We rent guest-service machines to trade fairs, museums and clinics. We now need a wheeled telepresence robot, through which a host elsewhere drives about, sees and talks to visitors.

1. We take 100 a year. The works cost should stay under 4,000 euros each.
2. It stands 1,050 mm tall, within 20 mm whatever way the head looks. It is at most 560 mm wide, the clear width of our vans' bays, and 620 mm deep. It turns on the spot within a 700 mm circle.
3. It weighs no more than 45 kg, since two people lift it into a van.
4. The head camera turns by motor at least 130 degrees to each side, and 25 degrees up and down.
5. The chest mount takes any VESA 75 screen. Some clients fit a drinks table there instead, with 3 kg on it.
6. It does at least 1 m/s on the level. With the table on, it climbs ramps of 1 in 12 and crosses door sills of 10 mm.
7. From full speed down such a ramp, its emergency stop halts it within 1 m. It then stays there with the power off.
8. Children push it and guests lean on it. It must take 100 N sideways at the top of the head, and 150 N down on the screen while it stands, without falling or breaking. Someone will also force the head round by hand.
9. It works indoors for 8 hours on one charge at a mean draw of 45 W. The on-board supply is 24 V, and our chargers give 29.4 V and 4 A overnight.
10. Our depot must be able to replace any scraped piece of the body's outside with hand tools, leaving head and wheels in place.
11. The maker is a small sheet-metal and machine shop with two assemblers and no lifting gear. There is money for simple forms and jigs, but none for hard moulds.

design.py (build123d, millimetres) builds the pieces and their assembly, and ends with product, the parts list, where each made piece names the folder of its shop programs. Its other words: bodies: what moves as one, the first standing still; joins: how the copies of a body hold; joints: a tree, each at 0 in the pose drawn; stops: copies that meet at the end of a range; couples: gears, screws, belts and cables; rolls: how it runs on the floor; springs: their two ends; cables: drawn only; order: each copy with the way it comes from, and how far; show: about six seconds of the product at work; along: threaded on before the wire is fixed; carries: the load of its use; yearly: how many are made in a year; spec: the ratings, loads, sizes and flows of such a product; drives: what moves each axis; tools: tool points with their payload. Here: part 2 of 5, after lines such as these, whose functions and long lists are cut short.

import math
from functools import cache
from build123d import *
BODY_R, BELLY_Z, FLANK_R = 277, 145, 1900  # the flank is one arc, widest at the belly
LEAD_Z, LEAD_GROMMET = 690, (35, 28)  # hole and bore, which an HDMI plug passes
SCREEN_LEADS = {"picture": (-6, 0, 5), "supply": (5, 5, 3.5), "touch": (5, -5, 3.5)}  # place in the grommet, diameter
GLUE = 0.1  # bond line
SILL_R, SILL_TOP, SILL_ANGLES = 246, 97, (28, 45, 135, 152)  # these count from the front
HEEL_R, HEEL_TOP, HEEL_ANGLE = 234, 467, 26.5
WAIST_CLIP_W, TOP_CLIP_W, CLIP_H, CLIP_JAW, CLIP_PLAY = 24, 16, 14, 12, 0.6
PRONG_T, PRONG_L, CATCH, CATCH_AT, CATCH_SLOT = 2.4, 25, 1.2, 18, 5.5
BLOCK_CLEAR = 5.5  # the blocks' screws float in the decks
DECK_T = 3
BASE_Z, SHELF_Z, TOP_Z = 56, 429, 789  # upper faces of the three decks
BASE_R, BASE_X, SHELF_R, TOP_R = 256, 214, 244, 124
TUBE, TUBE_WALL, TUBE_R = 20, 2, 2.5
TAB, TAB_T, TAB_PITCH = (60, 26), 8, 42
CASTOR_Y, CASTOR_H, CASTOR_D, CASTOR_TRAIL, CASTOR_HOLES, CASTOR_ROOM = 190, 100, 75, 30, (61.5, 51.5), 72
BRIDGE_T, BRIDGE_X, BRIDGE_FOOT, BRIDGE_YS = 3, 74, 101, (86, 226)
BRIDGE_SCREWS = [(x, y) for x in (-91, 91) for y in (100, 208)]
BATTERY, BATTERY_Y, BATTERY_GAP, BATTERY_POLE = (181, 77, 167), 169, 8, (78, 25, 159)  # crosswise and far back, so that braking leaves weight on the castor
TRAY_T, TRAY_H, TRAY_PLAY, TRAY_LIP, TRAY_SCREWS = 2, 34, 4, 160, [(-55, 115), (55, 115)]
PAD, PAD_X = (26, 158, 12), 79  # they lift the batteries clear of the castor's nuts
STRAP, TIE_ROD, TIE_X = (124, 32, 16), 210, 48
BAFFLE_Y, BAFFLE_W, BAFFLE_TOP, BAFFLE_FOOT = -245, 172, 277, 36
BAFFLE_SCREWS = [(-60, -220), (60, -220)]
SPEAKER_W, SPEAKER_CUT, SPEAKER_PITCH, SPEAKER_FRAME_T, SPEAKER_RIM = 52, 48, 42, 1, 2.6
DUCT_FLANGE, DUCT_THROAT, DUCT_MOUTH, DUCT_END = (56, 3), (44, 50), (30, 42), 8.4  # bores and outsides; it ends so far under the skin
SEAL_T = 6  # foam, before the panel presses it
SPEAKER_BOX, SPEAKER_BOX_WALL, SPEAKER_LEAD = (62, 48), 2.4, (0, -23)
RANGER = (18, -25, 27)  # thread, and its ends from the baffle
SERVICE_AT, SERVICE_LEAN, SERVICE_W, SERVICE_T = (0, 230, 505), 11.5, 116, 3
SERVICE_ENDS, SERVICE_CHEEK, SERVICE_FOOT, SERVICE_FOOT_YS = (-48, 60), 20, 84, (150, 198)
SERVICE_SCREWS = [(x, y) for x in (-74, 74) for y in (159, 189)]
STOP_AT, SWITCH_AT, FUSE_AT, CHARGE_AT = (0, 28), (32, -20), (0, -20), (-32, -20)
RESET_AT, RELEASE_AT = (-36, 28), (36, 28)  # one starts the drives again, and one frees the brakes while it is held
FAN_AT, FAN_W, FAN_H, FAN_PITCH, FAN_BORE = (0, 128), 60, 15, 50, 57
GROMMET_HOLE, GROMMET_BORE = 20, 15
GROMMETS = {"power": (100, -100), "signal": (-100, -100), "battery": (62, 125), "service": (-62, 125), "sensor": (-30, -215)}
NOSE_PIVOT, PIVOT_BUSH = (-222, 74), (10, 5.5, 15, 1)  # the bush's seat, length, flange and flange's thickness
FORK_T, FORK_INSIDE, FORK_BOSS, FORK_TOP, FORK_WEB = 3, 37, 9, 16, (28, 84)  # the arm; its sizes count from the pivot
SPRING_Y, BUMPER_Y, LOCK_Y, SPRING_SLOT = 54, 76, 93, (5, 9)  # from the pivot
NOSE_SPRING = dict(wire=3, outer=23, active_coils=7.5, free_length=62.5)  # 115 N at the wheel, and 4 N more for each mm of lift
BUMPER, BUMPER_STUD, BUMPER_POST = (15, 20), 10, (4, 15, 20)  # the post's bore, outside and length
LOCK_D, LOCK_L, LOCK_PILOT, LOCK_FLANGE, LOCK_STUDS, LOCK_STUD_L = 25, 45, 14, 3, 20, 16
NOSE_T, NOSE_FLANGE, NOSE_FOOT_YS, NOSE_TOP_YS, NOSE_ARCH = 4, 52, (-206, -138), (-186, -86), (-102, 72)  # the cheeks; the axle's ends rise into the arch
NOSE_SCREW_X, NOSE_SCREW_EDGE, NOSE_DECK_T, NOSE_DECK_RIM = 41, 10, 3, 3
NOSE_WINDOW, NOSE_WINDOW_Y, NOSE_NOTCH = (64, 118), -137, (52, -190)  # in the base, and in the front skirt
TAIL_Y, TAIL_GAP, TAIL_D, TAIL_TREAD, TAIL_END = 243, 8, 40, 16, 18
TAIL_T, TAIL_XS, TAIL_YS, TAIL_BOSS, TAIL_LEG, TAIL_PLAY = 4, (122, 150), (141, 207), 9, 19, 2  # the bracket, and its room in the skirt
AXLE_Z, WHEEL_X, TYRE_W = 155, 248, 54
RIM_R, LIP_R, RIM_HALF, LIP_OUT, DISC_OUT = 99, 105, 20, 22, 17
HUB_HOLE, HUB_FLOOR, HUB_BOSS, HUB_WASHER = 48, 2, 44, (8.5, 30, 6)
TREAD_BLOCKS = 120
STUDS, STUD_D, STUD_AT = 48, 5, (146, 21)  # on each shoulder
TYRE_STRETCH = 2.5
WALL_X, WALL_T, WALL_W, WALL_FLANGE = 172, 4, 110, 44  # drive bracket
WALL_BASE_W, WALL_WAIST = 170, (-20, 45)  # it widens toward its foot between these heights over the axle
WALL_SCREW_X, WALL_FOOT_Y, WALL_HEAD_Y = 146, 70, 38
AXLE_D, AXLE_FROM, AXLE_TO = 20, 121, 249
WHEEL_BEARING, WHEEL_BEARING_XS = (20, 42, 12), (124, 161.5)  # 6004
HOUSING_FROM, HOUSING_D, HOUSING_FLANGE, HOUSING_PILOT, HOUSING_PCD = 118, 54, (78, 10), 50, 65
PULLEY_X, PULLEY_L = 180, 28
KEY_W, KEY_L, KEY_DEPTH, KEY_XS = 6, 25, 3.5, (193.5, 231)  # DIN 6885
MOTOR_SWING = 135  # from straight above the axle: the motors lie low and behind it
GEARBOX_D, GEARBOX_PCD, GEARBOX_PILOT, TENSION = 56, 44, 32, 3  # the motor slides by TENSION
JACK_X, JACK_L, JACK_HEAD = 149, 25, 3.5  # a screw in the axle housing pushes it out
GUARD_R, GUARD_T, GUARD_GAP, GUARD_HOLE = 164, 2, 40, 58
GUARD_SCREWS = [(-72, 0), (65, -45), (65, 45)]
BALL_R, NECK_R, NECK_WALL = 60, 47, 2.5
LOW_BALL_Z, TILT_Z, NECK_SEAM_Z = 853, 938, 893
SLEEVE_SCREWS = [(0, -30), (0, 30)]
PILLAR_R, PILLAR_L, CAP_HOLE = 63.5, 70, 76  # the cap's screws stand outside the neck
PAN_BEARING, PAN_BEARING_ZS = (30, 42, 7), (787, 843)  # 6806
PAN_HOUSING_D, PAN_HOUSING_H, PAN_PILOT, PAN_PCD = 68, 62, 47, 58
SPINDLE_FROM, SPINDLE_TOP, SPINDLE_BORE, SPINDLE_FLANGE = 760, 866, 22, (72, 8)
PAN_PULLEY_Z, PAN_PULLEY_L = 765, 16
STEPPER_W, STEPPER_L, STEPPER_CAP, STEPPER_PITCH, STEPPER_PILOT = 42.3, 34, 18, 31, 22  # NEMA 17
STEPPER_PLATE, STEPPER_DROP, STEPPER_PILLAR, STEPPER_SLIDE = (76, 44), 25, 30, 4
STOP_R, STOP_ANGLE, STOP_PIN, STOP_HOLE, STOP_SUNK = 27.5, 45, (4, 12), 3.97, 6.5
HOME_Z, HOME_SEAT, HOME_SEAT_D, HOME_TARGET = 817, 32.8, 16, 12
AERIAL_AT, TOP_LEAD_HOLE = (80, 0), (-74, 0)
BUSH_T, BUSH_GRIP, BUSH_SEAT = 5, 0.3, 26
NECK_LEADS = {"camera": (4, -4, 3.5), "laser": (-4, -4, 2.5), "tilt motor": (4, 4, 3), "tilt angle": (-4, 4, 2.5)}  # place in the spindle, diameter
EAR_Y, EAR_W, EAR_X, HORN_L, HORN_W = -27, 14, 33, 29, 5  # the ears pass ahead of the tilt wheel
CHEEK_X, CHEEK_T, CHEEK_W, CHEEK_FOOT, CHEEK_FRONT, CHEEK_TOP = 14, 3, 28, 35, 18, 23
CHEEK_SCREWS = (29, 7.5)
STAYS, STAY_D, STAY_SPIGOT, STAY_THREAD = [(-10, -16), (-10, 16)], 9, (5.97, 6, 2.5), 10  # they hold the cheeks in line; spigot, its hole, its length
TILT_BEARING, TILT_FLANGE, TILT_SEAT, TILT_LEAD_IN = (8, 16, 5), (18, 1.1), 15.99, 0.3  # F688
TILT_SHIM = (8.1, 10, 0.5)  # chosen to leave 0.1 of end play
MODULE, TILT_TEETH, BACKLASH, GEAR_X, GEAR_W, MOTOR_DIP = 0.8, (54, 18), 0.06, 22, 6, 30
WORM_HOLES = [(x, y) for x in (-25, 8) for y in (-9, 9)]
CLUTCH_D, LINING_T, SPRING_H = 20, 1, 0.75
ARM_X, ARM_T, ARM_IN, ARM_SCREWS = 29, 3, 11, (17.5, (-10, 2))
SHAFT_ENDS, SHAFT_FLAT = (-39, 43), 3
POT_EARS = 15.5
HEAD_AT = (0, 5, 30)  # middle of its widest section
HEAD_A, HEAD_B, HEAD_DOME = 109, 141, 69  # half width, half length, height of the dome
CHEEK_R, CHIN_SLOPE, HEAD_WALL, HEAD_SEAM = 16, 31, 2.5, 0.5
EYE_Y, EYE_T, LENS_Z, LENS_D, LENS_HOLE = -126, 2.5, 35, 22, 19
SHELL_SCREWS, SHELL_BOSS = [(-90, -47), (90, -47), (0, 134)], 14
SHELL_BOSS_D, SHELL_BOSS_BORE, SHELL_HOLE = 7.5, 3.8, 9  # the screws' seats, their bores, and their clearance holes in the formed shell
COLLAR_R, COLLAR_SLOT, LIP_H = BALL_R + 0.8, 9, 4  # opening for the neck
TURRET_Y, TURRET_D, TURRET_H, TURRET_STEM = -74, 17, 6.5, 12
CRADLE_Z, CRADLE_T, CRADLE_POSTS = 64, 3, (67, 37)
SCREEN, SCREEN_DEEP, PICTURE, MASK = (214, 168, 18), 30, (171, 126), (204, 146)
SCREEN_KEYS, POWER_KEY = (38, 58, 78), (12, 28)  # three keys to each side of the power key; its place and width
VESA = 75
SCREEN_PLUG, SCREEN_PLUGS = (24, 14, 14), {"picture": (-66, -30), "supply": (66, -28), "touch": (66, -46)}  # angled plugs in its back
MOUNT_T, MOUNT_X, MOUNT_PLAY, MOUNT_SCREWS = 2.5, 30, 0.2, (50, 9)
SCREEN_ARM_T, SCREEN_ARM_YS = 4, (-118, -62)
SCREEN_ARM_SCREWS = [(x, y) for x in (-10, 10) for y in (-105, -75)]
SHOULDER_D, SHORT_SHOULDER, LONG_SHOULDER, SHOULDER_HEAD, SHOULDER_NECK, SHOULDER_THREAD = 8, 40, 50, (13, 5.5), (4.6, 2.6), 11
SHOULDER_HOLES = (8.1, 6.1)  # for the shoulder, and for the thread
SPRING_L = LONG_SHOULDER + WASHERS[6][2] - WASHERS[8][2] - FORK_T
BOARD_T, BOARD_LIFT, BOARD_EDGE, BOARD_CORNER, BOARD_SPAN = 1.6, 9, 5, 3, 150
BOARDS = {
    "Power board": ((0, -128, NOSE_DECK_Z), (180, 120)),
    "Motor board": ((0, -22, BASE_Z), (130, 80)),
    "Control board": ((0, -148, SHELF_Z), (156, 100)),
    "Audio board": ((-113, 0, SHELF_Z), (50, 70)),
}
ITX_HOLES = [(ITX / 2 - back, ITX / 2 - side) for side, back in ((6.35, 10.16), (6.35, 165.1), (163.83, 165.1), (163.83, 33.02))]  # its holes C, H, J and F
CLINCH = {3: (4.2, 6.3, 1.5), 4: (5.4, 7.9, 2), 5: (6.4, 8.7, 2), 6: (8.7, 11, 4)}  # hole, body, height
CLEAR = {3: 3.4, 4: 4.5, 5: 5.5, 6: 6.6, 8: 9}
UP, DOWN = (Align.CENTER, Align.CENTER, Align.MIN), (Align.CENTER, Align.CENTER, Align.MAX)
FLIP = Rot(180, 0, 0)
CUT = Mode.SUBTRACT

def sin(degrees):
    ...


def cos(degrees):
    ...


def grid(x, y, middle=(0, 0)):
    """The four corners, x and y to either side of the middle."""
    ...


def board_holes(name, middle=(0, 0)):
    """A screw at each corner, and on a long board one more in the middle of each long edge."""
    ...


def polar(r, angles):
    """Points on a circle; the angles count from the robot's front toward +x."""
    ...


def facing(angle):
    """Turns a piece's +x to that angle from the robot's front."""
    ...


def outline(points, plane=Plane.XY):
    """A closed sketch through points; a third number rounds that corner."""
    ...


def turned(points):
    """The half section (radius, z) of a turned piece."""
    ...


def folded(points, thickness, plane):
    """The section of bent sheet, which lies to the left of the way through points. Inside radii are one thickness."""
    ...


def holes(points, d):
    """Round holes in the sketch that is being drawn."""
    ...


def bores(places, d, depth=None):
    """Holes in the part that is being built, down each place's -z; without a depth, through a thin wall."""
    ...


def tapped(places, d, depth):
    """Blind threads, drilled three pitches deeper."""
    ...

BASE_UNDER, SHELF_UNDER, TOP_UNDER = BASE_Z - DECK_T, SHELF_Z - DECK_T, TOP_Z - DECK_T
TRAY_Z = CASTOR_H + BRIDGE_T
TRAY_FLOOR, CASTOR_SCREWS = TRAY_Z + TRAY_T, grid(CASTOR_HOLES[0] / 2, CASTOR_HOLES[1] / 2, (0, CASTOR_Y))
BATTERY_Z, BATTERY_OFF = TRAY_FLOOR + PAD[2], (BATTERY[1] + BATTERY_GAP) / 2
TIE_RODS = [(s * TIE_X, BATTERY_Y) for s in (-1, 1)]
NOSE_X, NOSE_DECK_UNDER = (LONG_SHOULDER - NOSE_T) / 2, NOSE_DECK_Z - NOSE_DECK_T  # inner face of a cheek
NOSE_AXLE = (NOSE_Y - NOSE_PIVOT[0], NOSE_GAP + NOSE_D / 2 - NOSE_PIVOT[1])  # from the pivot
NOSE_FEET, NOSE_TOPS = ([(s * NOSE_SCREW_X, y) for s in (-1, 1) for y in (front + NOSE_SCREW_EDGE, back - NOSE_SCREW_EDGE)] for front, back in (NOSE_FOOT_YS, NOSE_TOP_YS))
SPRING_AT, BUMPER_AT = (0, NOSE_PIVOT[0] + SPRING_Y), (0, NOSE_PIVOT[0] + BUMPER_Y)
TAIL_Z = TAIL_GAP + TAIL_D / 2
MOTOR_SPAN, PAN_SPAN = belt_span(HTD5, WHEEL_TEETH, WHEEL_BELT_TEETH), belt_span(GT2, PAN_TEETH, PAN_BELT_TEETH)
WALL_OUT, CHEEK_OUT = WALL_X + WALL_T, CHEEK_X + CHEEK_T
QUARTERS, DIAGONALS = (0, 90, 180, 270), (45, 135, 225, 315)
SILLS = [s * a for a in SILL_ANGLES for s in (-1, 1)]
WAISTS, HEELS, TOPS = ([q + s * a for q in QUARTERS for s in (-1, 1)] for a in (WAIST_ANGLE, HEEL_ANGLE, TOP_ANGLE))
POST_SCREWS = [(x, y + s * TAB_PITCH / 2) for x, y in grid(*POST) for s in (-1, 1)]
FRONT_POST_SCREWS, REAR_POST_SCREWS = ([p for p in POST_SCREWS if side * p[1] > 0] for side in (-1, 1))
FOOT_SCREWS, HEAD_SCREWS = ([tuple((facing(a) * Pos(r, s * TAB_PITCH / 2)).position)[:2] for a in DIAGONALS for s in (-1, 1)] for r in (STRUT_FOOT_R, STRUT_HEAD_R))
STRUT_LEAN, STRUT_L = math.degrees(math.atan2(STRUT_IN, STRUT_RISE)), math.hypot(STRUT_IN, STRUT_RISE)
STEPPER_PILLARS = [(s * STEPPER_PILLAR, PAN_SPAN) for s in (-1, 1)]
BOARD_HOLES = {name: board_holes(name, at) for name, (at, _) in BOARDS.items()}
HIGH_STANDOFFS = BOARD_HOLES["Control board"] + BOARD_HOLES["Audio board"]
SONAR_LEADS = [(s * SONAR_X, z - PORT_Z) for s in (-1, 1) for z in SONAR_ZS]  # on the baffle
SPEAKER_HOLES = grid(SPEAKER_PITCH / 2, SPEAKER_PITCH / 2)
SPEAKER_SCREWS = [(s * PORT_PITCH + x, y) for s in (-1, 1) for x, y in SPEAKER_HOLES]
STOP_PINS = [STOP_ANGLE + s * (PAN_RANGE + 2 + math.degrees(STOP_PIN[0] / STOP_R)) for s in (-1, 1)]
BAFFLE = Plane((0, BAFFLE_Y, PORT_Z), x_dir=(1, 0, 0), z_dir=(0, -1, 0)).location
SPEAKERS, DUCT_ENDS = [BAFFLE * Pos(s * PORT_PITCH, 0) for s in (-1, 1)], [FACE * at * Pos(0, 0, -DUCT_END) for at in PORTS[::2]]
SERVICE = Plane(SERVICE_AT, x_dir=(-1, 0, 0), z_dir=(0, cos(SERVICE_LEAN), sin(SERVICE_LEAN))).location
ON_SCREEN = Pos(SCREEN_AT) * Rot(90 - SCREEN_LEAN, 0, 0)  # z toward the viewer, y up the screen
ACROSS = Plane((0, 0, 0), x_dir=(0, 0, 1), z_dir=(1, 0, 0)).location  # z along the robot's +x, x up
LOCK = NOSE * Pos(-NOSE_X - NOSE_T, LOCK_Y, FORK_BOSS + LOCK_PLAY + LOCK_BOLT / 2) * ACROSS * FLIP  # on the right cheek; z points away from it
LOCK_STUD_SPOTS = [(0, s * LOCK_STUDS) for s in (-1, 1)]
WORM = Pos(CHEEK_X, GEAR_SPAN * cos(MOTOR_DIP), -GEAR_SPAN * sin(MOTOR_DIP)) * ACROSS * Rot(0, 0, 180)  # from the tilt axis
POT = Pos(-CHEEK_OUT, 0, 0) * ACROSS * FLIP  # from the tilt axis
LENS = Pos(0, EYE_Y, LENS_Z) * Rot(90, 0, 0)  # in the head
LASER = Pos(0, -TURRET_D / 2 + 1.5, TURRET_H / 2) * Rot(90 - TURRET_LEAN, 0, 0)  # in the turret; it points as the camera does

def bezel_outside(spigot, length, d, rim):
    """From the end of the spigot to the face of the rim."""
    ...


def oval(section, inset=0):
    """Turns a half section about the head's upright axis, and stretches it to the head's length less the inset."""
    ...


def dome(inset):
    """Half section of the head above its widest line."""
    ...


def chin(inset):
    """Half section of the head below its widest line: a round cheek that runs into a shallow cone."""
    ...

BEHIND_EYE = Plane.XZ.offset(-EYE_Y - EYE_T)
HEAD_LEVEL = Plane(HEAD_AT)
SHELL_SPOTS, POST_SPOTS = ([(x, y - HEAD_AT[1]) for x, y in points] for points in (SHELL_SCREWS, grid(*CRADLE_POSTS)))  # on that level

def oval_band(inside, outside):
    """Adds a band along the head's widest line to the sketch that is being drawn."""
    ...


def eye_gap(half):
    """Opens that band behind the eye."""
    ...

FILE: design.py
def make_head_frame():
    """It is glued into the head bottom, with a lip for the top, posts for the camera deck and a wall for the eye"""
    lip = HEAD_A - HEAD_WALL - 0.5
    with BuildPart() as frame:
        with BuildSketch(HEAD_LEVEL):
            oval_band(lip - 4, HEAD_A)
        extrude(amount=-6)
        with BuildSketch(HEAD_LEVEL):
            with Locations(*SHELL_SPOTS):
                Circle(7)
            with Locations(*POST_SPOTS):
                Circle(5.5)
            with Locations(*[(math.copysign(HEAD_A - 25, x), y) for x, y in POST_SPOTS]):  # ribs
                Rectangle(2 * (HEAD_A - 25 - CRADLE_POSTS[0]), 3)
        extrude(amount=-32)
        with Locations((0, EYE_Y + EYE_T + 1.5, HEAD_AT[2])):
            Box(HEAD_A, 3, 6, align=DOWN)
            Box(2 * LENS_D, 3, 9, align=DOWN)
        add(oval(chin(HEAD_WALL + GLUE), HEAD_WALL + GLUE), mode=Mode.INTERSECT)
        with Locations(*[(*p, HEAD_AT[2]) for p in SHELL_SCREWS]):  # the screws' seats reach through the shell
            Cylinder(SHELL_BOSS_D / 2, SHELL_BOSS, align=DOWN)
        with BuildSketch(HEAD_LEVEL):
            oval_band(lip - 2, lip)
            eye_gap(47)
        extrude(amount=LIP_H)
        with Locations(*[(*p, HEAD_AT[2]) for p in grid(*CRADLE_POSTS)]):
            Cone(5.5, 4.5, CRADLE_Z - HEAD_AT[2], align=UP)
        with BuildSketch(BEHIND_EYE):
            with Locations((0, HEAD_AT[2])):
                Ellipse(26, 19)
                Rectangle(HEAD_A, HEAD_A, align=(Align.CENTER, Align.MAX), mode=CUT)
        extrude(amount=-3)
        split(bisect_by=BEHIND_EYE, keep=Keep.BOTTOM)
        bores([(*p, HEAD_AT[2]) for p in SHELL_SCREWS], SHELL_BOSS_BORE, HEAD_DOME)
        bores([(*p, CRADLE_Z) for p in grid(*CRADLE_POSTS)], 4, 8)  # for M3 inserts
        bores([LENS], LENS_HOLE + 2 * GLUE, 8)
    return frame.part


def make_eye_plate():
    with BuildPart() as plate:
        add(oval(dome(0) + chin(0)))
        with Locations((0, EYE_Y, 0)):
            Box(HEAD_A, EYE_T, 4 * HEAD_DOME, align=(Align.CENTER, Align.MIN, Align.CENTER), mode=Mode.INTERSECT)
        bores([LENS], LENS_HOLE + 2 * GLUE)
    return plate.part


WINDOW_D, WINDOW_T, LENS_L = 16, 1.5, 6  # glass in the lens bezel
LENS_OUTSIDE = bezel_outside(LENS_HOLE, LENS_L, LENS_D, 1.5)
LENS_INSIDE = [(WINDOW_D / 2 + 0.6, 1.5), (WINDOW_D / 2 + GLUE, 1), (WINDOW_D / 2 + GLUE, -WINDOW_T), (WINDOW_D / 2 - 1, -WINDOW_T), (WINDOW_D / 2 - 1, -LENS_L)]


def make_lens_bezel():
    with BuildPart() as bezel:
        revolve(turned(LENS_OUTSIDE + LENS_INSIDE), Axis.Z)
    return bezel.part


def make_laser_turret():
    with BuildPart() as turret:
        revolve(turned([(0, TURRET_H), (TURRET_D / 2, TURRET_H, 1), (TURRET_D / 2, 0), (TURRET_STEM / 2, 0), (TURRET_STEM / 2, -5), (TURRET_STEM / 2 - 0.5, -5.5), (0, -5.5)]), Axis.Z)
        bores([LASER * Pos(0, 0, 4)], 4 + 2 * GLUE, 12)  # seat of the laser
        bores([(0, 1.5, 2)], 4, 8)  # way for its lead
    return turret.part


# ---------------------------------------------------------------- wheels and screen


def make_tyre():
    """A foam tyre with a fine block tread, about z. Its bore is stretched over the rim."""
    half, bore, shoulder = TYRE_W / 2, RIM_R - TYRE_STRETCH, LIP_R - TYRE_STRETCH
    side = [(bore, RIM_HALF - 3), (shoulder, RIM_HALF - 3), (shoulder, LIP_OUT - 1), (LIP_R, LIP_OUT), (LIP_R + 6, half, 8), (AXLE_Z - 5, half, 21)]
    with BuildPart() as tyre:
        revolve(turned([(bore, -RIM_HALF + 3), *side, (AXLE_Z - 2, 0, 60), *[(p[0], -p[1], *p[2:]) for p in side[:0:-1]]]), Axis.Z)
        with Locations(*[Rot(0, 0, 360 * k / STUDS) * Pos(STUD_AT[0], 0, s * STUD_AT[1]) * Rot(0, 90 - 45 * s, 0) for k in range(STUDS) for s in (-1, 1)]):
            Cylinder(STUD_D / 2, 2.4)
        for z, drop in ((-10.5, 1.2), (-3.5, 0), (3.5, 0), (10.5, 1.2)):  # four rows of blocks
            step, top, root = 360 / TREAD_BLOCKS, AXLE_Z - drop, AXLE_Z - 9
            teeth = [(r * sin(a), r * cos(a)) for k in range(TREAD_BLOCKS) for r, a in ((top, step * (k - 0.38)), (top, step * (k + 0.38)), (top - 2, step * (k + 0.5)))]
            with BuildSketch(Plane.XY.offset(z)):
                Polygon(*teeth[::-1], align=None)
                Circle(root, mode=CUT)
            extrude(amount=2.8, both=True)
    return tyre.part


def wheel_section(stock=0):
    """Half section of the wheel disc; z counts outward from the tyre's middle. With stock, of its casting."""
    back, seat = PULLEY_X + PULLEY_L - WHEEL_X, RIM_HALF - 3
    inside = [(RIM_R - 6, -RIM_HALF - stock), (RIM_R - 8, DISC_OUT - 6, 5), (HUB_HOLE / 2 + 8, DISC_OUT - 6, 5), (HUB_HOLE / 2 + 6, -4, 10), (HUB_HOLE / 2 + 1, -16, 10)]
    if stock:
        return [(0, back - stock), (0, LIP_OUT + stock), (LIP_R + stock + 1, LIP_OUT + stock), (LIP_R + stock - 0.5, -RIM_HALF - stock), *inside, (HUB_HOLE / 2, back - stock)]
    bore = AXLE_D / 2
    hub = [(bore + 0.8, back), (bore, back + 0.8), (bore, HUB_FLOOR), (HUB_HOLE / 2, HUB_FLOOR), (HUB_HOLE / 2, DISC_OUT - 1), (HUB_HOLE / 2 + 1, DISC_OUT)]
    boss = [(HUB_HOLE / 2 + 0.8, -RIM_HALF - 1), (HUB_BOSS / 2, -RIM_HALF - 1), (HUB_BOSS / 2, back + 0.5), (HUB_BOSS / 2 - 0.5, back)]
    face = [(RIM_R - 3, DISC_OUT), (RIM_R, LIP_OUT), (LIP_R - 1, LIP_OUT), (LIP_R, LIP_OUT - 1)]
    return hub + face + [(LIP_R, seat), (RIM_R, seat), (RIM_R, -seat), (LIP_R - 2, -seat), (LIP_R - 2, 1 - RIM_HALF), (LIP_R - 3, -RIM_HALF), *inside, *boss]


KEYWAY_TO = AXLE_D / 2 + 2.8  # DIN 6885


def make_wheel_disc():
    with BuildPart() as disc:
        revolve(turned(wheel_section()), Axis.Z)
        with Locations((0, 0, HUB_FLOOR)):
            Box(KEYWAY_TO, KEY_W, TYRE_W, align=(Align.MIN, Align.CENTER, Align.MAX), mode=CUT)
    return disc.part


# The bought monitor: its face lies on z = 0.
def make_screen_case():
    with BuildPart() as case:
        with BuildSketch(Plane.XY.offset(-3)):
            RectangleRounded(*SCREEN[:2], 4)
        extrude(amount=3 - SCREEN[2])
        fillet(case.edges().group_by(Axis.Z)[0], 3)
        with BuildSketch(Plane.XY.offset(-SCREEN[2])):
            RectangleRounded(SCREEN[0] - 50, SCREEN[1] - 44, 10)
        extrude(amount=SCREEN[2] - SCREEN_DEEP)
        with Locations((-8, -SCREEN[1] / 2, -10)):  # foot rail
            Box(76, 6, 12)
        with Locations(*[(*p, -SCREEN_DEEP) for p in SCREEN_PLUGS.values()]):
            Box(*SCREEN_PLUG, align=DOWN)
        bores([Pos(*p, -SCREEN_DEEP) * FLIP for p in grid(VESA / 2, VESA / 2)], 4, 8)  # VESA 75
    return case.part


def make_screen_frame():
    keys = 8 - SCREEN[1] / 2
    with BuildPart() as frame:
        with BuildSketch():
            RectangleRounded(*SCREEN[:2], 4)
        extrude(amount=-3)
        chamfer(frame.edges().group_by(Axis.Z)[-1], 1)
        with Locations((0, 6)):
            Box(*MASK, 8, mode=CUT)
        bores([(-86, keys, 0)], 5, 2)  # remote control eye
        with Locations(*[(POWER_KEY[0] + s * x, keys) for s in (-1, 1) for x in SCREEN_KEYS]):
            Box(10, 4, 1.2)
        with Locations((POWER_KEY[0], keys)):
            Box(POWER_KEY[1], 8, 1.2)
            Box(2, 6, 2, mode=CUT)  # its lamp
    return frame.part


def make_screen_mask():
    with BuildPart() as mask:
        with Locations((0, 6, -0.5)):
            Box(*MASK, 2.5, align=DOWN)
        with Locations((0, 5)):
            Box(*PICTURE, 8, mode=CUT)
        with Locations((0, 5, -1.5)):  # rebate for the glass
            Box(PICTURE[0] + 10, PICTURE[1] + 10, 2, align=DOWN, mode=CUT)
    return mask.part


def make_screen_glass():
    with BuildPart() as glass:
        with Locations((0, 5, -1.8)):
            Box(PICTURE[0] + 6, PICTURE[1] + 6, 1.2, align=DOWN)
    return glass.part


# ---------------------------------------------------------------- frame


def make_base_plate():
    with BuildPart() as plate:
        with BuildSketch(Plane.XY.offset(BASE_UNDER)) as flat:
            Circle(BASE_R)
            Rectangle(2 * BASE_X, 2 * BASE_R, mode=Mode.INTERSECT)
            holes([(0, CASTOR_Y)], 2 * CASTOR_ROOM)  # the castor swings here, and the cooling air comes in
            with Locations((0, BASE_R)):
                Rectangle(CASTOR_ROOM + 20, 40, mode=CUT)
            fillet(flat.vertices().filter_by(lambda v: v.Y < BASE_R - 10 and abs(v.X) > 10 and v.Y**2 + v.X**2 > BASE_R**2 - 1), 4)
            holes(polar(SILL_R, SILLS), BLOCK_CLEAR)
            holes(POST_SCREWS + BAFFLE_SCREWS + BRIDGE_SCREWS + NOSE_FEET, CLEAR[5])
            holes(grid(WALL_SCREW_X, WALL_FOOT_Y), CLEAR[6])
            holes(BOARD_HOLES["Motor board"], CLINCH[3][0])
            with Locations((0, NOSE_WINDOW_Y)):
                RectangleRounded(*NOSE_WINDOW, 8, mode=CUT)
        extrude(amount=DECK_T)
    return plate.part


def catch_slots(edge, angles, width):
    """Slots for the panels' clips, in the sketch that is being drawn."""
    with Locations(*[facing(a) * Pos(edge - CATCH_AT - CATCH_SLOT / 2, 0) for a in angles]):
        RectangleRounded(CATCH_SLOT, width + 3, 1, mode=CUT)


def make_shelf():
    with BuildPart() as plate:
        with BuildSketch(Plane.XY.offset(SHELF_UNDER)):
            Circle(SHELF_R)
            holes(POST_SCREWS + FOOT_SCREWS, CLEAR[5])
            holes(grid(WALL_SCREW_X, WALL_HEAD_Y), CLEAR[6])
            holes(SERVICE_SCREWS, CLEAR[4])
            holes(polar(HEEL_R, HEELS), BLOCK_CLEAR)
            holes(grid(FAN_PITCH / 2, FAN_PITCH / 2, FAN_AT), CLINCH[4][0])
            catch_slots(SHELF_R, WAISTS, WAIST_CLIP_W)
            holes(HIGH_STANDOFFS + ITX_HOLES, CLINCH[3][0])
            holes([FAN_AT], FAN_BORE - 3)
            holes(GROMMETS.values(), GROMMET_HOLE)
        extrude(amount=DECK_T)
    return plate.part


def make_top_plate():
    with BuildPart() as plate:
        with BuildSketch(Plane.XY.offset(TOP_UNDER)):
            Circle(TOP_R)
            holes([(0, 0)], PAN_PILOT + 0.2)
            holes(polar(PAN_PCD / 2, DIAGONALS), CLEAR[4])
            holes(polar(PILLAR_R, DIAGONALS) + STEPPER_PILLARS, CLINCH[4][0])
            holes(HEAD_SCREWS + SCREEN_ARM_SCREWS, CLEAR[5])
            holes([AERIAL_AT], 6.5)
            holes([TOP_LEAD_HOLE], GROMMET_HOLE)
            catch_slots(TOP_R, TOPS, TOP_CLIP_W)
        extrude(amount=DECK_T)
    return plate.part


def make_end_tab():
    with BuildPart() as tab:
        with BuildSketch():
            RectangleRounded(TAB[1], TAB[0], 6)
            holes([(0, -TAB_PITCH / 2), (0, TAB_PITCH / 2)], 5)  # tapped M5
            holes([(0, 0)], 8)  # vents the tube
        extrude(amount=TAB_T)
    return tab.part


def tube_section():
    with BuildSketch() as section:
        RectangleRounded(TUBE, TUBE, TUBE_R)
        RectangleRounded(TUBE - 2 * TUBE_WALL, TUBE - 2 * TUBE_WALL, TUBE_R - TUBE_WALL, mode=CUT)
    return section.sketch


POST_L = SHELF_UNDER - BASE_Z - 2 * TAB_T


def make_post():
    with BuildPart() as post:
        extrude(tube_section(), POST_L)
    return post.part


def make_strut():
    level = (sin(STRUT_LEAN), 0, cos(STRUT_LEAN))
    with BuildPart() as strut:
        extrude(tube_section(), 2 * STRUT_L, both=True)
        split(bisect_by=Plane((0, 0, 0), z_dir=level))
        split(bisect_by=Plane((0, 0, STRUT_L), z_dir=level), keep=Keep.BOTTOM)
    return strut.part


def make_castor_bridge():
    out = BRIDGE_X + BRIDGE_T
    half = [(-BRIDGE_FOOT, BASE_Z), (-BRIDGE_X, BASE_Z), (-BRIDGE_X, CASTOR_H)]
    with BuildPart() as bridge:
        extrude(folded(half + [(-x, z) for x, z in half[::-1]], BRIDGE_T, Plane.XZ.offset(-BRIDGE_YS[0])), BRIDGE_YS[1] - BRIDGE_YS[0], dir=(0, 1, 0))
        bores([(*p, TRAY_Z) for p in CASTOR_SCREWS], CLEAR[8])
        bores([(*p, TRAY_Z) for p in TRAY_SCREWS] + [(*p, BASE_Z) for p in BRIDGE_SCREWS], CLINCH[5][0])
        bores([(*p, TRAY_Z) for p in TIE_RODS], CLINCH[6][0])
    return bridge.part


def channel(half, height, thickness, plane):
    """The section of a U that stands on z = 0; half is measured to its outside."""
    return folded([(-half, height), (-half, 0), (half, 0), (half, height)], thickness, plane)


def make_battery_tray():
    x, y = BATTERY[0] / 2 + TRAY_PLAY + TRAY_T, BATTERY_OFF + BATTERY[1] / 2 + TRAY_PLAY + TRAY_T
    with BuildPart() as tray:
        extrude(channel(y, TRAY_H, TRAY_T, Plane.YZ), TRAY_LIP / 2, both=True)
        extrude(channel(x, TRAY_H, TRAY_T, Plane.XZ), y - 4 * TRAY_T, both=True)
        for d, points in ((8, CASTOR_SCREWS), (5, TRAY_SCREWS), (6, TIE_RODS)):
            bores([(u, v - BATTERY_Y) for u, v in points], CLEAR[d])
    return tray.part


def make_battery_pad():
    with BuildPart() as pad:
        with BuildSketch():
            RectangleRounded(*PAD[:2], 3)
        extrude(amount=PAD[2])
    return pad.part


def make_battery_buffer():
    """It fills the room between the ends of the batteries and the tray's lips, and takes up their tolerance."""
    with BuildPart() as buffer:
        with BuildSketch():
            with Locations((BATTERY[0] / 2 + TRAY_PLAY - PAD[0] / 2, 0)):
                RectangleRounded(PAD[0], 2 * (BATTERY_OFF + TRAY_PLAY) + BATTERY[1], 4)
            with GridLocations(0, 2 * BATTERY_OFF, 1, 2):
                RectangleRounded(*BATTERY[:2], 3, mode=CUT)
        extrude(amount=PAD[2])
    return buffer.part


def make_battery_strap():
    with BuildPart() as strap:
        extrude(channel(STRAP[1] / 2, STRAP[2], TRAY_T, Plane.YZ), STRAP[0] / 2, both=True)
        bores([(-TIE_X, 0), (TIE_X, 0)], CLEAR[6])
    return strap.part


def through_cheeks(x, spot, side):
    """The hole for a shoulder screw in the part that is being built: its shoulder passes on the left (1), and its thread on the right (-1)."""
    bores([Pos(side * x, *spot) * ACROSS], SHOULDER_HOLES[side < 0])


def make_nose_arm():
    """A fork about its pivot. The lock's bolt lies over the edge behind its web."""
    half, boss, (y, z), (front, back) = FORK_INSIDE / 2 + FORK_T, FORK_BOSS, NOSE_AXLE, FORK_WEB
    top = [(-boss, boss, boss - 1), (front, boss), (front, FORK_TOP), (back, FORK_TOP), (back, boss), (LOCK_Y + boss + 1, boss, 4)]
    under = [(y + boss + 1, z - boss, boss - 1), (y - boss, z - boss, boss), (front - 6, -boss, 20), (-boss, -boss, boss - 1)]
    with BuildPart() as arm:
        extrude(folded([(half, z - boss), (half, FORK_TOP), (-half, FORK_TOP), (-half, z - boss)], FORK_T, Plane.XZ), 2 * y, both=True)
        extrude(outline(top + under, Plane.YZ), half, both=True, mode=Mode.INTERSECT)
        for side in (-1, 1):
            bores([Pos(side * half, 0, 0) * ACROSS], PIVOT_BUSH[0])  # reamed in line
            through_cheeks(half, NOSE_AXLE, side)
        with BuildSketch(Plane.XY.offset(FORK_TOP)):  # the spring's screw moves back in it as the arm lifts
            with Locations((0, SPRING_Y + SPRING_SLOT[0] / 2)):
                SlotCenterToCenter(*SPRING_SLOT, rotation=90)
        extrude(amount=-FORK_T, mode=CUT)
    return arm.part


def nose_cheek(side):
    """A channel that stands on the base beside the nose wheel's arm, and carries the deck."""
    (toe, heel), (front, back), (arch_y, arch_z), (y, z), bend = NOSE_FOOT_YS, NOSE_TOP_YS, NOSE_ARCH, NOSE_PIVOT, 2 * NOSE_T + 1
    way = [(side * NOSE_FLANGE, NOSE_DECK_UNDER), (side * NOSE_X, NOSE_DECK_UNDER), (side * NOSE_X, BASE_Z), (side * NOSE_FLANGE, BASE_Z)]
    rear = [(toe, BASE_Z), (heel, BASE_Z), (heel, arch_z, 3), (arch_y + 4, arch_z, 8), (back, NOSE_DECK_UNDER - bend), (back, NOSE_DECK_UNDER)]
    ahead = [(front, NOSE_DECK_UNDER), (front, NOSE_DECK_UNDER - bend), (y - 11, z + 10, 10), (y - 11, BASE_Z + bend, 8), (toe, BASE_Z + bend)]
    with BuildPart() as plate:
        extrude(folded(way[::side], NOSE_T, Plane.XZ), BODY_R)
        extrude(outline(rear + ahead, Plane.YZ), NOSE_FLANGE, both=True, mode=Mode.INTERSECT)
        through_cheeks(NOSE_X, NOSE_PIVOT, side)
        bores([(*p, BASE_Z) for p in NOSE_FEET] + [(*p, NOSE_DECK_UNDER) for p in NOSE_TOPS], CLINCH[5][0])
    return plate.part


def make_left_nose_cheek():
    return nose_cheek(1)


def make_right_nose_cheek():
    with BuildPart() as plate:
        add(nose_cheek(-1))
        bores([LOCK], LOCK_PILOT + 0.1)
        bores([LOCK * Pos(*p) for p in LOCK_STUD_SPOTS], 4)  # for pressed studs
    return plate.part


def make_nose_deck():
    """It seats the spring and the bumper, and keeps what the wheel throws up off the power board."""
    (x, y, _), size = BOARDS["Power board"]
    with BuildPart() as plate:
        with BuildSketch(Plane.XY.offset(NOSE_DECK_UNDER)):
            with Locations((x, y)):
                RectangleRounded(*[side + 2 * NOSE_DECK_RIM for side in size], 6)
            holes(NOSE_TOPS, CLEAR[5])
            holes(BOARD_HOLES["Power board"], CLINCH[3][0])
            holes([SPRING_AT], CLEAR[6])
            holes([BUMPER_AT], CLEAR[4])
        extrude(amount=NOSE_DECK_T)
    return plate.part


def make_nose_spring():
    return ring(NOSE_SPRING["outer"] - 2 * NOSE_SPRING["wire"], NOSE_SPRING["outer"], SPRING_L)


def make_bumper_post():
    """Tapped M4 from end to end, for its screw and the bumper's stud."""
    return ring(*BUMPER_POST)


def make_left_tail_bracket():
    """The screws of a rear post hold it under the base."""
    (leg, edge), (front, back), boss, flat = TAIL_XS, TAIL_YS, TAIL_BOSS, BASE_UNDER - 2 * TAIL_T - 1
    side = [(front, BASE_UNDER), (back, BASE_UNDER), (back, flat), (TAIL_Y + boss, TAIL_Z + boss + 2, boss), (TAIL_Y + boss, TAIL_Z - boss, boss - 1), (back, TAIL_Z - boss + 2, 20), (front, BASE_UNDER - TAIL_LEG, 8)]
    with BuildPart() as bracket:
        extrude(folded([(edge, BASE_UNDER), (leg, BASE_UNDER), (leg, 0)], TAIL_T, Plane.XZ), BODY_R, dir=(0, 1, 0))
        extrude(outline(side, Plane.YZ), edge, dir=(1, 0, 0), mode=Mode.INTERSECT)
        bores([(*p, BASE_UNDER) for p in REAR_POST_SCREWS], CLEAR[5])
        bores([Pos(leg, TAIL_Y, TAIL_Z) * ACROSS], SHOULDER_HOLES[1])
    return bracket.part


def make_right_tail_bracket():
    return mirror(make_left_tail_bracket(), Plane.YZ)


TAIL_L, RUNNING_BORE = SHORT_SHOULDER - 0.6, SHOULDER_D + 0.2


def tail_roller_end():
    """From an end face to the tread. The cone rides over what it meets in a turn."""
    return [(TAIL_END / 2, TAIL_L / 2), (TAIL_D / 2, TAIL_TREAD / 2, 6)]


def make_tail_roller():
    half = [(RUNNING_BORE / 2, TAIL_L / 2), *tail_roller_end()]
    with BuildPart() as roller:
        revolve(turned(half + [(p[0], -p[1], *p[2:]) for p in half[::-1]]), Axis.Z)
    return roller.part


def make_baffle():
    with BuildPart() as baffle:
        extrude(folded([(BAFFLE_Y, BAFFLE_TOP), (BAFFLE_Y, BASE_Z), (BAFFLE_Y + BAFFLE_FOOT, BASE_Z)], DECK_T, Plane.YZ), BAFFLE_W / 2, both=True)
        fillet(baffle.edges().filter_by(Axis.Y).group_by(Axis.Z)[-1], 5)
        bores(SPEAKERS, SPEAKER_CUT)
        bores([BAFFLE * Pos(*p) for p in SPEAKER_SCREWS], CLEAR[3])
        bores([BAFFLE], RANGER[0] + 0.5)
        bores([BAFFLE * Pos(*p) for p in SONAR_LEADS], GROMMET_HOLE)
        bores([(*p, BASE_Z) for p in BAFFLE_SCREWS], CLINCH[5][0])
    return baffle.part


def make_left_duct():
    """It leads the cone's sound to the port. Its origin lies on the baffle, in the loudspeaker's middle."""
    width, top = DUCT_FLANGE[0], SPEAKER_FRAME_T + DUCT_FLANGE[1]
    mouth = Plane(SPEAKERS[1].inverse() * DUCT_ENDS[1])
    with BuildPart() as duct:
        with BuildSketch(Plane.XY.offset(SPEAKER_FRAME_T)):
            RectangleRounded(width, width, 6)
            holes(SPEAKER_HOLES, CLEAR[3])
            holes([(0, 0)], DUCT_THROAT[0])
        extrude(amount=DUCT_FLANGE[1])
        for k, mode in ((1, Mode.ADD), (0, CUT)):
            loft([Face(Wire.make_circle(DUCT_THROAT[k] / 2, Plane.XY.offset(top))), Face(Wire.make_circle(DUCT_MOUTH[k] / 2, mouth))], mode=mode)
        Cylinder(SPEAKER_CUT / 2 + 0.3, SPEAKER_RIM, align=UP, mode=CUT)  # it bears on the cone's gasket
    return duct.part


def make_right_duct():
    return mirror(make_left_duct(), Plane.YZ)


def make_duct_seal():
    return ring(*DUCT_MOUTH, SEAL_T)

def make_speaker_box():
    """It shuts the loudspeaker's back off from the body and its microphones. Its rim lies on z = 0."""
    (width, depth), wall = SPEAKER_BOX, SPEAKER_BOX_WALL
    post = width / 2 - SPEAKER_PITCH / 2 + 4
    with BuildPart() as box:
        with BuildSketch():
            RectangleRounded(width, width, 6)
        extrude(amount=-depth)
        with BuildSketch():
            RectangleRounded(width - 2 * wall, width - 2 * wall, 6 - wall)
            with Locations(*grid((width - post) / 2, (width - post) / 2)):  # corner posts
                RectangleRounded(post, post, 4, mode=CUT)
        extrude(amount=wall - depth, mode=CUT)
        bores(SPEAKER_HOLES, 4, 9)  # for M3 inserts
        bores([(*SPEAKER_LEAD, -depth)], 3)  # the lead is sealed in with silicone
    return box.part


def make_service_plate():
    """A console: its face stands on two cheeks, so that a blow on the stop button goes into the shelf."""
    half, bend, (front, back), (low, top) = SERVICE_W / 2, 2 * SERVICE_T, SERVICE_FOOT_YS, SERVICE_ENDS
    behind_face = lambda up, deep: tuple((SERVICE * Pos(0, up, -deep)).position)[1:]
    edge = [behind_face(low, SERVICE_CHEEK), behind_face(low, bend), behind_face(top, bend), behind_face(top, SERVICE_CHEEK)]
    foot = [(front, SHELF_Z + SERVICE_CHEEK), (front, SHELF_Z + bend), (back, SHELF_Z + bend), (back, SHELF_Z + SERVICE_CHEEK)]
    with BuildPart() as plate:
        face = SERVICE * Pos(0, (low + top) / 2) * FLIP * channel(half, bend + 1, SERVICE_T, Plane.XZ)
        extrude(face, (top - low) / 2, both=True)
        for s in (-1, 1):
            extrude(outline(edge + foot, Plane.YZ.offset(s * half)), SERVICE_T, dir=(-s, 0, 0))
            way = [(s * (half - SERVICE_T), SHELF_Z + bend + 1), (s * (half - SERVICE_T), SHELF_Z), (s * SERVICE_FOOT, SHELF_Z)]
            extrude(folded(way[::s], SERVICE_T, Plane.XZ.offset(-front)), back - front, dir=(0, 1, 0))
        for at, d in ((STOP_AT, 22.3), (SWITCH_AT, 23), (FUSE_AT, 15.5), (CHARGE_AT, 16.2), (RESET_AT, 12.2), (RELEASE_AT, 12.2)):
            bores([SERVICE * Pos(*at)], d)
        bores([(*p, SHELF_Z) for p in SERVICE_SCREWS], CLINCH[4][0])
    return plate.part


SCREEN_ARM_SPOTS = [(ON_SCREEN * Pos(0, s * MOUNT_SCREWS[1], -MOUNT_SCREWS[0])).position for s in (-1, 1)]


def make_left_screen_arm():
    (front, back), bend = SCREEN_ARM_YS, TOP_UNDER - 4 * SCREEN_ARM_T
    _, y, z = (SCREEN_ARM_SPOTS[0] + SCREEN_ARM_SPOTS[1]) / 2
    side = [(back, TOP_UNDER), (front, TOP_UNDER), (front, bend), (front - 22, z + 16, 12), (y - 9, z + 16, 5), (y - 9, z - 16, 5), (front + 10, z - 16, 20), (back, bend - 14, 10)]
    with BuildPart() as arm:
        extrude(folded([(MOUNT_X, z - 20), (MOUNT_X, TOP_UNDER), (1, TOP_UNDER)], SCREEN_ARM_T, Plane.XZ), BODY_R)
        extrude(outline(side, Plane.YZ), 2 * MOUNT_X, both=True, mode=Mode.INTERSECT)
        bores([(*p, TOP_UNDER) for p in SCREEN_ARM_SCREWS], CLINCH[5][0])
        bores([Pos(MOUNT_X, p.Y, p.Z) * ACROSS for p in SCREEN_ARM_SPOTS], 4, SCREEN_ARM_T)  # tapped M4
    return arm.part


def make_right_screen_arm():
    return mirror(make_left_screen_arm(), Plane.YZ)


def make_screen_plate():
    """In the screen's frame; its holes are VESA 75."""
    ear, half, reach = MOUNT_X + MOUNT_PLAY, VESA / 2 + 9, MOUNT_SCREWS[0] + 8
    with BuildPart() as plate:
        extrude(folded([(-ear, -reach), (-ear, -SCREEN_DEEP - MOUNT_T), (ear, -SCREEN_DEEP - MOUNT_T), (ear, -reach)], MOUNT_T, Plane.XZ), 17, both=True)
        with BuildSketch(Plane.XY.offset(-SCREEN_DEEP)):
            RectangleRounded(2 * half, 2 * half, 6)
            with Locations((-half, 0), (half, 0)):  # reliefs beside the ears
                RectangleRounded(2 * (half - ear + 2 * MOUNT_T + 1), 44, 2, mode=CUT)
            holes(grid(VESA / 2, VESA / 2), CLEAR[4])
        extrude(amount=-MOUNT_T)
        bores([Pos(s * ear, y, -MOUNT_SCREWS[0]) * ACROSS for s, y in grid(1, MOUNT_SCREWS[1])], CLEAR[4])
    return plate.part


def board(name):
    """A bare circuit board."""
    length, width = BOARDS[name][1]
    with BuildPart() as laminate:
        with BuildSketch():
            RectangleRounded(length, width, BOARD_CORNER)
            holes(board_holes(name), 3.2)
        extrude(amount=BOARD_T)
    return laminate.part


def make_power_board():
    return board("Power board")


def make_motor_board():
    return board("Motor board")


def make_control_board():
    return board("Control board")


def make_audio_board():
    return board("Audio board")


# ---------------------------------------------------------------- wheel drive
# The frame of these pieces has z along the axle from the robot's middle, and x up.

HOUSING_SCREWS, GEARBOX_SCREWS = polar(HOUSING_PCD / 2, DIAGONALS), polar(GEARBOX_PCD / 2, QUARTERS)  # about the axle and the motor, with +x from one to the other
SWINGS = {"right": Rot(0, 0, MOTOR_SWING), "left": Rot(0, 0, -MOTOR_SWING)}
WALL_FEET = [Pos(z - AXLE_Z, s * y, WALL_SCREW_X) * Rot(0, turn, 0) for z, y, turn in ((BASE_Z + WALL_T, WALL_FOOT_Y, 90), (SHELF_UNDER - WALL_T, WALL_HEAD_Y, -90)) for s in (-1, 1)]


def make_drive_bracket():
    """It has the motor's slots twice, and serves either side."""
    low, high, toe = BASE_Z - AXLE_Z, SHELF_UNDER - AXLE_Z, WALL_OUT - WALL_FLANGE
    half = [(low, WALL_BASE_W / 2), (WALL_WAIST[0], WALL_BASE_W / 2, 20), (WALL_WAIST[1], WALL_W / 2, 20), (high, WALL_W / 2)]
    with BuildPart() as bracket:
        extrude(folded([(high, toe), (high, WALL_OUT), (low, WALL_OUT), (low, toe)], WALL_T, Plane.XZ), WALL_BASE_W / 2, both=True)
        extrude(outline(half + [(p[0], -p[1], *p[2:]) for p in half[::-1]]), WALL_OUT, dir=(0, 0, 1), mode=Mode.INTERSECT)
        with BuildSketch(Plane.XY.offset(WALL_X)):
            Circle(HOUSING_PILOT / 2 + 0.1)
            with Locations(*[SWINGS["right"] * Pos(*p) for p in HOUSING_SCREWS]):
                Circle(CLEAR[5] / 2)
            with Locations(*GUARD_SCREWS):  # tapped M4
                Circle(2)
            with Locations(*[swing * Pos(MOTOR_SPAN - TENSION / 2 + 1, 0) for swing in SWINGS.values()]):  # the motor slides to tighten the belt
                SlotCenterToCenter(TENSION, GEARBOX_PILOT + 0.4)
                SlotCenterToCenter(TENSION + GEARBOX_PCD, CLEAR[5] - 0.2)
                with GridLocations(0, GEARBOX_PCD, 1, 2):
                    SlotCenterToCenter(TENSION, CLEAR[5] - 0.2)
            with Locations((high - 64, 0)):
                RectangleRounded(76, WALL_W - 44, 12)
        extrude(amount=WALL_T, mode=CUT)
        bores(WALL_FEET, CLINCH[6][0], WALL_T)
    return bracket.part


def make_belt_guard():
    with BuildPart() as guard:
        with BuildSketch() as flat:
            Circle(GUARD_R)
            split(bisect_by=Plane.YZ.offset(BASE_Z + 1 - AXLE_Z))
            holes([(0, 0)], GUARD_HOLE)
            holes(GUARD_SCREWS, CLEAR[4])
        extrude(amount=GUARD_T)
    return guard.part


HOUSING_LIP, CIRCLIP_42 = WHEEL_BEARING_XS[1] + WHEEL_BEARING[2], (1.75, 1.85, 44.5)  # DIN 472: ring, groove width, groove


def housing_outside():
    body, flange, pilot, back = HOUSING_D / 2, HOUSING_FLANGE[0] / 2, HOUSING_PILOT / 2, WALL_X - HOUSING_FLANGE[1]
    return [(body - 1, HOUSING_FROM), (body, HOUSING_FROM + 1), (body, back, 1), (flange - 0.5, back), (flange, back + 0.5), (flange, WALL_X - 0.5), (flange - 0.5, WALL_X), (pilot, WALL_X), (pilot, WALL_OUT - 0.5), (pilot - 0.5, WALL_OUT)]


def housing_inside():
    seat = WHEEL_BEARING[1] / 2
    return [(seat + 1, HOUSING_FROM), (seat, HOUSING_FROM + 1), (seat, HOUSING_LIP), (seat - 2.5, HOUSING_LIP), (seat - 2.5, WALL_OUT)]


def groove(r0, r1, z0, z1):
    """Cuts a turned groove in the part that is being built."""
    revolve(turned([(r0, z0), (r1, z0), (r1, z1), (r0, z1)]), Axis.Z, mode=CUT)


def make_axle_housing():
    with BuildPart() as housing:
        revolve(turned(housing_outside() + housing_inside()[::-1]), Axis.Z)
        groove(0, CIRCLIP_42[2] / 2, WHEEL_BEARING_XS[0] - CIRCLIP_42[1], WHEEL_BEARING_XS[0])
        bores([(*p, WALL_X) for p in HOUSING_SCREWS], 5, HOUSING_FLANGE[1])  # tapped M5
        bores([Pos(HOUSING_D / 2, 0, JACK_X) * ACROSS], 5, HOUSING_D / 4)  # tapped M5, for the screw that tightens the belt
    return housing.part


AXLE_SEAT, AXLE_SLIP, AXLE_COLLAR, AXLE_THREAD, CIRCLIP_20 = AXLE_D + 0.01, AXLE_D - 0.03, 25, 20, (1.2, 1.3, 19)  # DIN 471


def axle_outside(stock=0):
    """With stock, the bearing seats as they are before grinding."""
    seat, slip, collar = AXLE_SEAT / 2 + stock, AXLE_SLIP / 2, AXLE_COLLAR / 2
    first, second = WHEEL_BEARING_XS[0] + WHEEL_BEARING[2], WHEEL_BEARING_XS[1]
    return [(seat - 0.5, AXLE_FROM), (seat, AXLE_FROM + 0.5), (seat, first), (collar, first), (collar, second), (seat, second), (seat, HOUSING_LIP), (slip, HOUSING_LIP + 1), (slip, AXLE_TO - 0.8), (slip - 0.8, AXLE_TO)]


def make_axle():
    with BuildPart() as axle:
        revolve(turned([(0, AXLE_FROM), *axle_outside(), (0, AXLE_TO)]), Axis.Z)
        groove(CIRCLIP_20[2] / 2, AXLE_D, WHEEL_BEARING_XS[0] - CIRCLIP_20[1], WHEEL_BEARING_XS[0])
        with BuildSketch(Plane.YZ.offset(AXLE_D / 2 - KEY_DEPTH)):
            with Locations(*[(0, middle) for middle in KEY_XS]):
                SlotOverall(KEY_L, KEY_W, rotation=90)
        extrude(amount=KEY_W, mode=CUT)
        tapped([(0, 0, AXLE_TO)], 8, AXLE_THREAD)
    return axle.part


AXLE_SPACER, PAN_SPACER = (AXLE_D + 0.2, 26, PULLEY_X - HOUSING_LIP), (PAN_BEARING[0] + 0.2, 33.5, PAN_BEARING_ZS[0] - PAN_PULLEY_Z - PAN_PULLEY_L)


def ring(inside, outside, length):
    with BuildPart() as body:
        with BuildSketch():
            Circle(outside / 2)
            holes([(0, 0)], inside)
        extrude(amount=length)
    return body.part


def make_hub_washer():
    return ring(*HUB_WASHER)


def make_axle_spacer():
    return ring(*AXLE_SPACER)


# ---------------------------------------------------------------- pan and tilt drives

PAN_HOUSING_TOP, FLANGE_UNDER = TOP_Z + PAN_HOUSING_H, SPINDLE_TOP - SPINDLE_FLANGE[1]
SNAP_RING, CIRCLIP_30 = (1.5, 1.6, 43.2), (1.5, 1.6, 28.6)  # ring, groove width, groove
PAN_GROOVES = (PAN_BEARING_ZS[0] + PAN_BEARING[2], PAN_BEARING_ZS[1] - SNAP_RING[1])
HOME = Pos(0, 0, HOME_Z) * Rot(0, -90, 0)  # z points out through the housing's wall


PAN_SEATS = (PAN_BEARING[0] - 0.03, PAN_BEARING[1] + 0.03)  # thin rings are not pressed, but set with a retaining compound that a puller undoes


def pan_housing_outside():
    body, pilot = PAN_HOUSING_D / 2, PAN_PILOT / 2
    return [(pilot - 0.5, TOP_UNDER), (pilot, TOP_UNDER + 0.5), (pilot, TOP_Z), (body - 0.5, TOP_Z), (body, TOP_Z + 0.5), (body, PAN_HOUSING_TOP - 0.5), (body - 0.5, PAN_HOUSING_TOP)]


def pan_housing_inside():
    seat = PAN_SEATS[1] / 2
    return [(seat + 0.5, TOP_UNDER), (seat, TOP_UNDER + 0.5), (seat, PAN_HOUSING_TOP - 0.5), (seat + 0.5, PAN_HOUSING_TOP)]


def make_pan_housing():
    with BuildPart() as housing:
        revolve(turned(pan_housing_outside() + pan_housing_inside()[::-1]), Axis.Z)
        for z in PAN_GROOVES:
            groove(0, SNAP_RING[2] / 2, z, z + SNAP_RING[1])
        tapped([Pos(*p, TOP_Z) * FLIP for p in polar(PAN_PCD / 2, DIAGONALS)], 4, 10)
        bores([(*p, PAN_HOUSING_TOP) for p in polar(STOP_R, STOP_PINS)], STOP_HOLE, STOP_SUNK)
        bores([HOME * Pos(0, 0, PAN_HOUSING_D / 2)], 8, 16)  # M8 x 1 for the home switch
        bores([HOME * Pos(0, 0, HOME_SEAT) * FLIP], HOME_SEAT_D, 5)  # seat of its nut
    return housing.part


def spindle_outside():
    seat, flange, shoulder = PAN_SEATS[0] / 2, SPINDLE_FLANGE[0] / 2, PAN_BEARING_ZS[1] + PAN_BEARING[2]
    stem = [(seat - 0.6, SPINDLE_FROM), (seat, SPINDLE_FROM + 0.6), (seat, shoulder), (seat + 1.7, shoulder), (seat + 1.7, FLANGE_UNDER, 1)]
    return stem + [(flange - 0.5, FLANGE_UNDER), (flange, FLANGE_UNDER + 0.5), (flange, SPINDLE_TOP - 0.5), (flange - 0.5, SPINDLE_TOP)]


def spindle_inside():
    """The cable way, with the seat of the cord grip at its top."""
    bore, seat, floor = SPINDLE_BORE / 2, BUSH_SEAT / 2, SPINDLE_TOP - BUSH_T - 0.5
    return [(bore + 1, SPINDLE_FROM), (bore, SPINDLE_FROM + 1), (bore, floor), (seat, floor), (seat, SPINDLE_TOP - 0.5), (seat + 0.5, SPINDLE_TOP)]


YOKE_SCREWS = grid(*CHEEK_SCREWS)


def make_pan_spindle():
    with BuildPart() as spindle:
        revolve(turned(spindle_outside() + spindle_inside()[::-1]), Axis.Z)
        groove(CIRCLIP_30[2] / 2, PAN_BEARING[0], PAN_PULLEY_Z - CIRCLIP_30[1], PAN_PULLEY_Z)
        bores([(*p, SPINDLE_TOP) for p in YOKE_SCREWS + SLEEVE_SCREWS], 4, SPINDLE_FLANGE[1])  # tapped M4
        bores([(*p, SPINDLE_TOP) for p in polar(STOP_R, [STOP_ANGLE])], STOP_HOLE, SPINDLE_FLANGE[1])
        bores([HOME * Pos(0, 0, PAN_BEARING[0] / 2)], HOME_TARGET, 8)  # the home switch sees this hole
    return spindle.part


def make_pan_spacer():
    return ring(*PAN_SPACER)


def make_stepper_plate():
    """A NEMA 17 face. It slides on its two screws to tighten the belt."""
    with BuildPart() as plate:
        with BuildSketch():
            RectangleRounded(*STEPPER_PLATE, 5)
            holes([(0, 0)], STEPPER_PILOT + 0.4)
            holes(grid(STEPPER_PITCH / 2, STEPPER_PITCH / 2), CLEAR[3])
            with Locations((-STEPPER_PILLAR, 1), (STEPPER_PILLAR, 1)):
                SlotCenterToCenter(STEPPER_SLIDE, CLEAR[4], rotation=90, mode=CUT)
        extrude(amount=DECK_T)
    return plate.part


def cord_grip(bore, leads):
    """A rubber disc that is squeezed into that bore. The cables are laid in from the side, once their plugs have passed the bore."""
    with BuildPart() as bush:
        with BuildSketch():
            Circle(bore / 2 + BUSH_GRIP)
            for x, y, d in leads.values():
                holes([(x, y)], d - BUSH_GRIP)
                with Locations(Pos(x, y) * Rot(0, 0, math.degrees(math.atan2(y, x)))):
                    Rectangle(bore / 2, 0.6, align=(Align.MIN, Align.CENTER), mode=CUT)
        extrude(amount=BUSH_T)
    return bush.part


def make_neck_cord_grip():
    return cord_grip(BUSH_SEAT, NECK_LEADS)


def make_screen_cord_grip():
    return cord_grip(LEAD_GROMMET[1], SCREEN_LEADS)


def cheek(side, shape):
    """One side of the yoke, about the tilt axis; shape is its rear outline above the foot."""
    foot, half = SPINDLE_TOP - TILT_Z, CHEEK_W / 2
    way = [(side * CHEEK_X, CHEEK_FOOT), (side * CHEEK_X, foot), (side * CHEEK_FOOT, foot)]
    ear = [(side * CHEEK_X, -CHEEK_FRONT), (side * CHEEK_X, EAR_Y), (side * EAR_X, EAR_Y)]
    root = [(-CHEEK_FRONT, EAR_W / 2, 2), (EAR_Y + 2 * CHEEK_T, EAR_W / 2), (EAR_Y + 2 * CHEEK_T, -EAR_W / 2), (-CHEEK_FRONT, -EAR_W / 2, 2)]
    front = [(-CHEEK_FRONT, CHEEK_TOP, 6), *root, (-CHEEK_FRONT, -CHEEK_TOP, 6), (-half, -36, 6)]
    with BuildPart() as plate:
        extrude(folded(way[::side], CHEEK_T, Plane.XZ), BALL_R, both=True)
        extrude(outline([(-half, foot), (half, foot), *shape, *front], Plane.YZ), BALL_R, both=True, mode=Mode.INTERSECT)
        extrude(folded(ear[::side], CHEEK_T, Plane.XY), EAR_W / 2, both=True)  # the end stop
        bores([Pos(side * CHEEK_X, 0, 0) * ACROSS], TILT_SEAT)
        with Locations(Pos(side * CHEEK_OUT, 0, 0) * Rot(0, 90 * side, 0)):  # lead-in
            Cone(TILT_SEAT / 2, TILT_SEAT / 2 + TILT_LEAD_IN, TILT_LEAD_IN, align=DOWN, mode=CUT)
        bores([Pos(side * CHEEK_X, *p) * ACROSS for p in STAYS], STAY_SPIGOT[1])  # reamed in one jig with the bearing seat
        bores([(side * CHEEK_SCREWS[0], s * CHEEK_SCREWS[1], foot) for s in (-1, 1)], CLEAR[4])
    return plate.part


def make_motor_cheek():
    with BuildPart() as plate:
        add(cheek(1, [(CHEEK_W / 2, -46, 6), (39.5, -30, 6), (39.5, 18, 5), (CHEEK_W / 2, CHEEK_TOP, 6)]))
        bores([WORM], 13)
        bores([WORM * Pos(*p) for p in WORM_HOLES], CLEAR[3])
    return plate.part


def make_sensor_cheek():
    with BuildPart() as plate:
        add(cheek(-1, [(CHEEK_W / 2, CHEEK_TOP, 6)]))
        bores([POT * Pos(s * POT_EARS, 0) for s in (-1, 1)], 3)  # tapped M3
    return plate.part


def stay_end():
    """From the end of a spigot to its shoulder."""
    r, end = STAY_SPIGOT[0] / 2, CHEEK_X + STAY_SPIGOT[2]
    return [(r - 0.3, end), (r, end - 0.3), (r, CHEEK_X), (STAY_D / 2, CHEEK_X)]


def make_yoke_stay():
    end = CHEEK_X + STAY_SPIGOT[2]
    with BuildPart() as stay:
        revolve(turned([(0, end), *stay_end(), *[(r, -z) for r, z in stay_end()[::-1]], (0, -end)]), Axis.Z)
        tapped([Pos(0, 0, end), Pos(0, 0, -end) * FLIP], 4, STAY_THREAD + 1)
    return stay.part


BEARING_OUT = CHEEK_OUT + TILT_FLANGE[1]
SHIM_OUT = BEARING_OUT + TILT_SHIM[2]
COLLAR_X, CIRCLIP_8 = GEAR_X - LINING_T, (0.8, 0.9, 7.6)
SHAFT_D = TILT_BEARING[0] - 0.01


def tilt_shaft_outside():
    r, (first, last), step, collar = SHAFT_D / 2, SHAFT_ENDS, 5.2, CLUTCH_D / 2
    small = [(1.9, first), (2.5, first + 0.6), (2.5, -ARM_X), (r - 0.2, -ARM_X), (r, 0.2 - ARM_X)]
    return small + [(r, BEARING_OUT), (step, BEARING_OUT), (step, COLLAR_X - 2), (collar, COLLAR_X - 2), (collar, COLLAR_X), (r, COLLAR_X), (r, last - 1.2), (r - 1.2, last)]


SHAFT_FLATS = ((-ARM_X - 1, -BEARING_OUT - 2), (ARM_X - 0.6, SHAFT_ENDS[1] + 1))
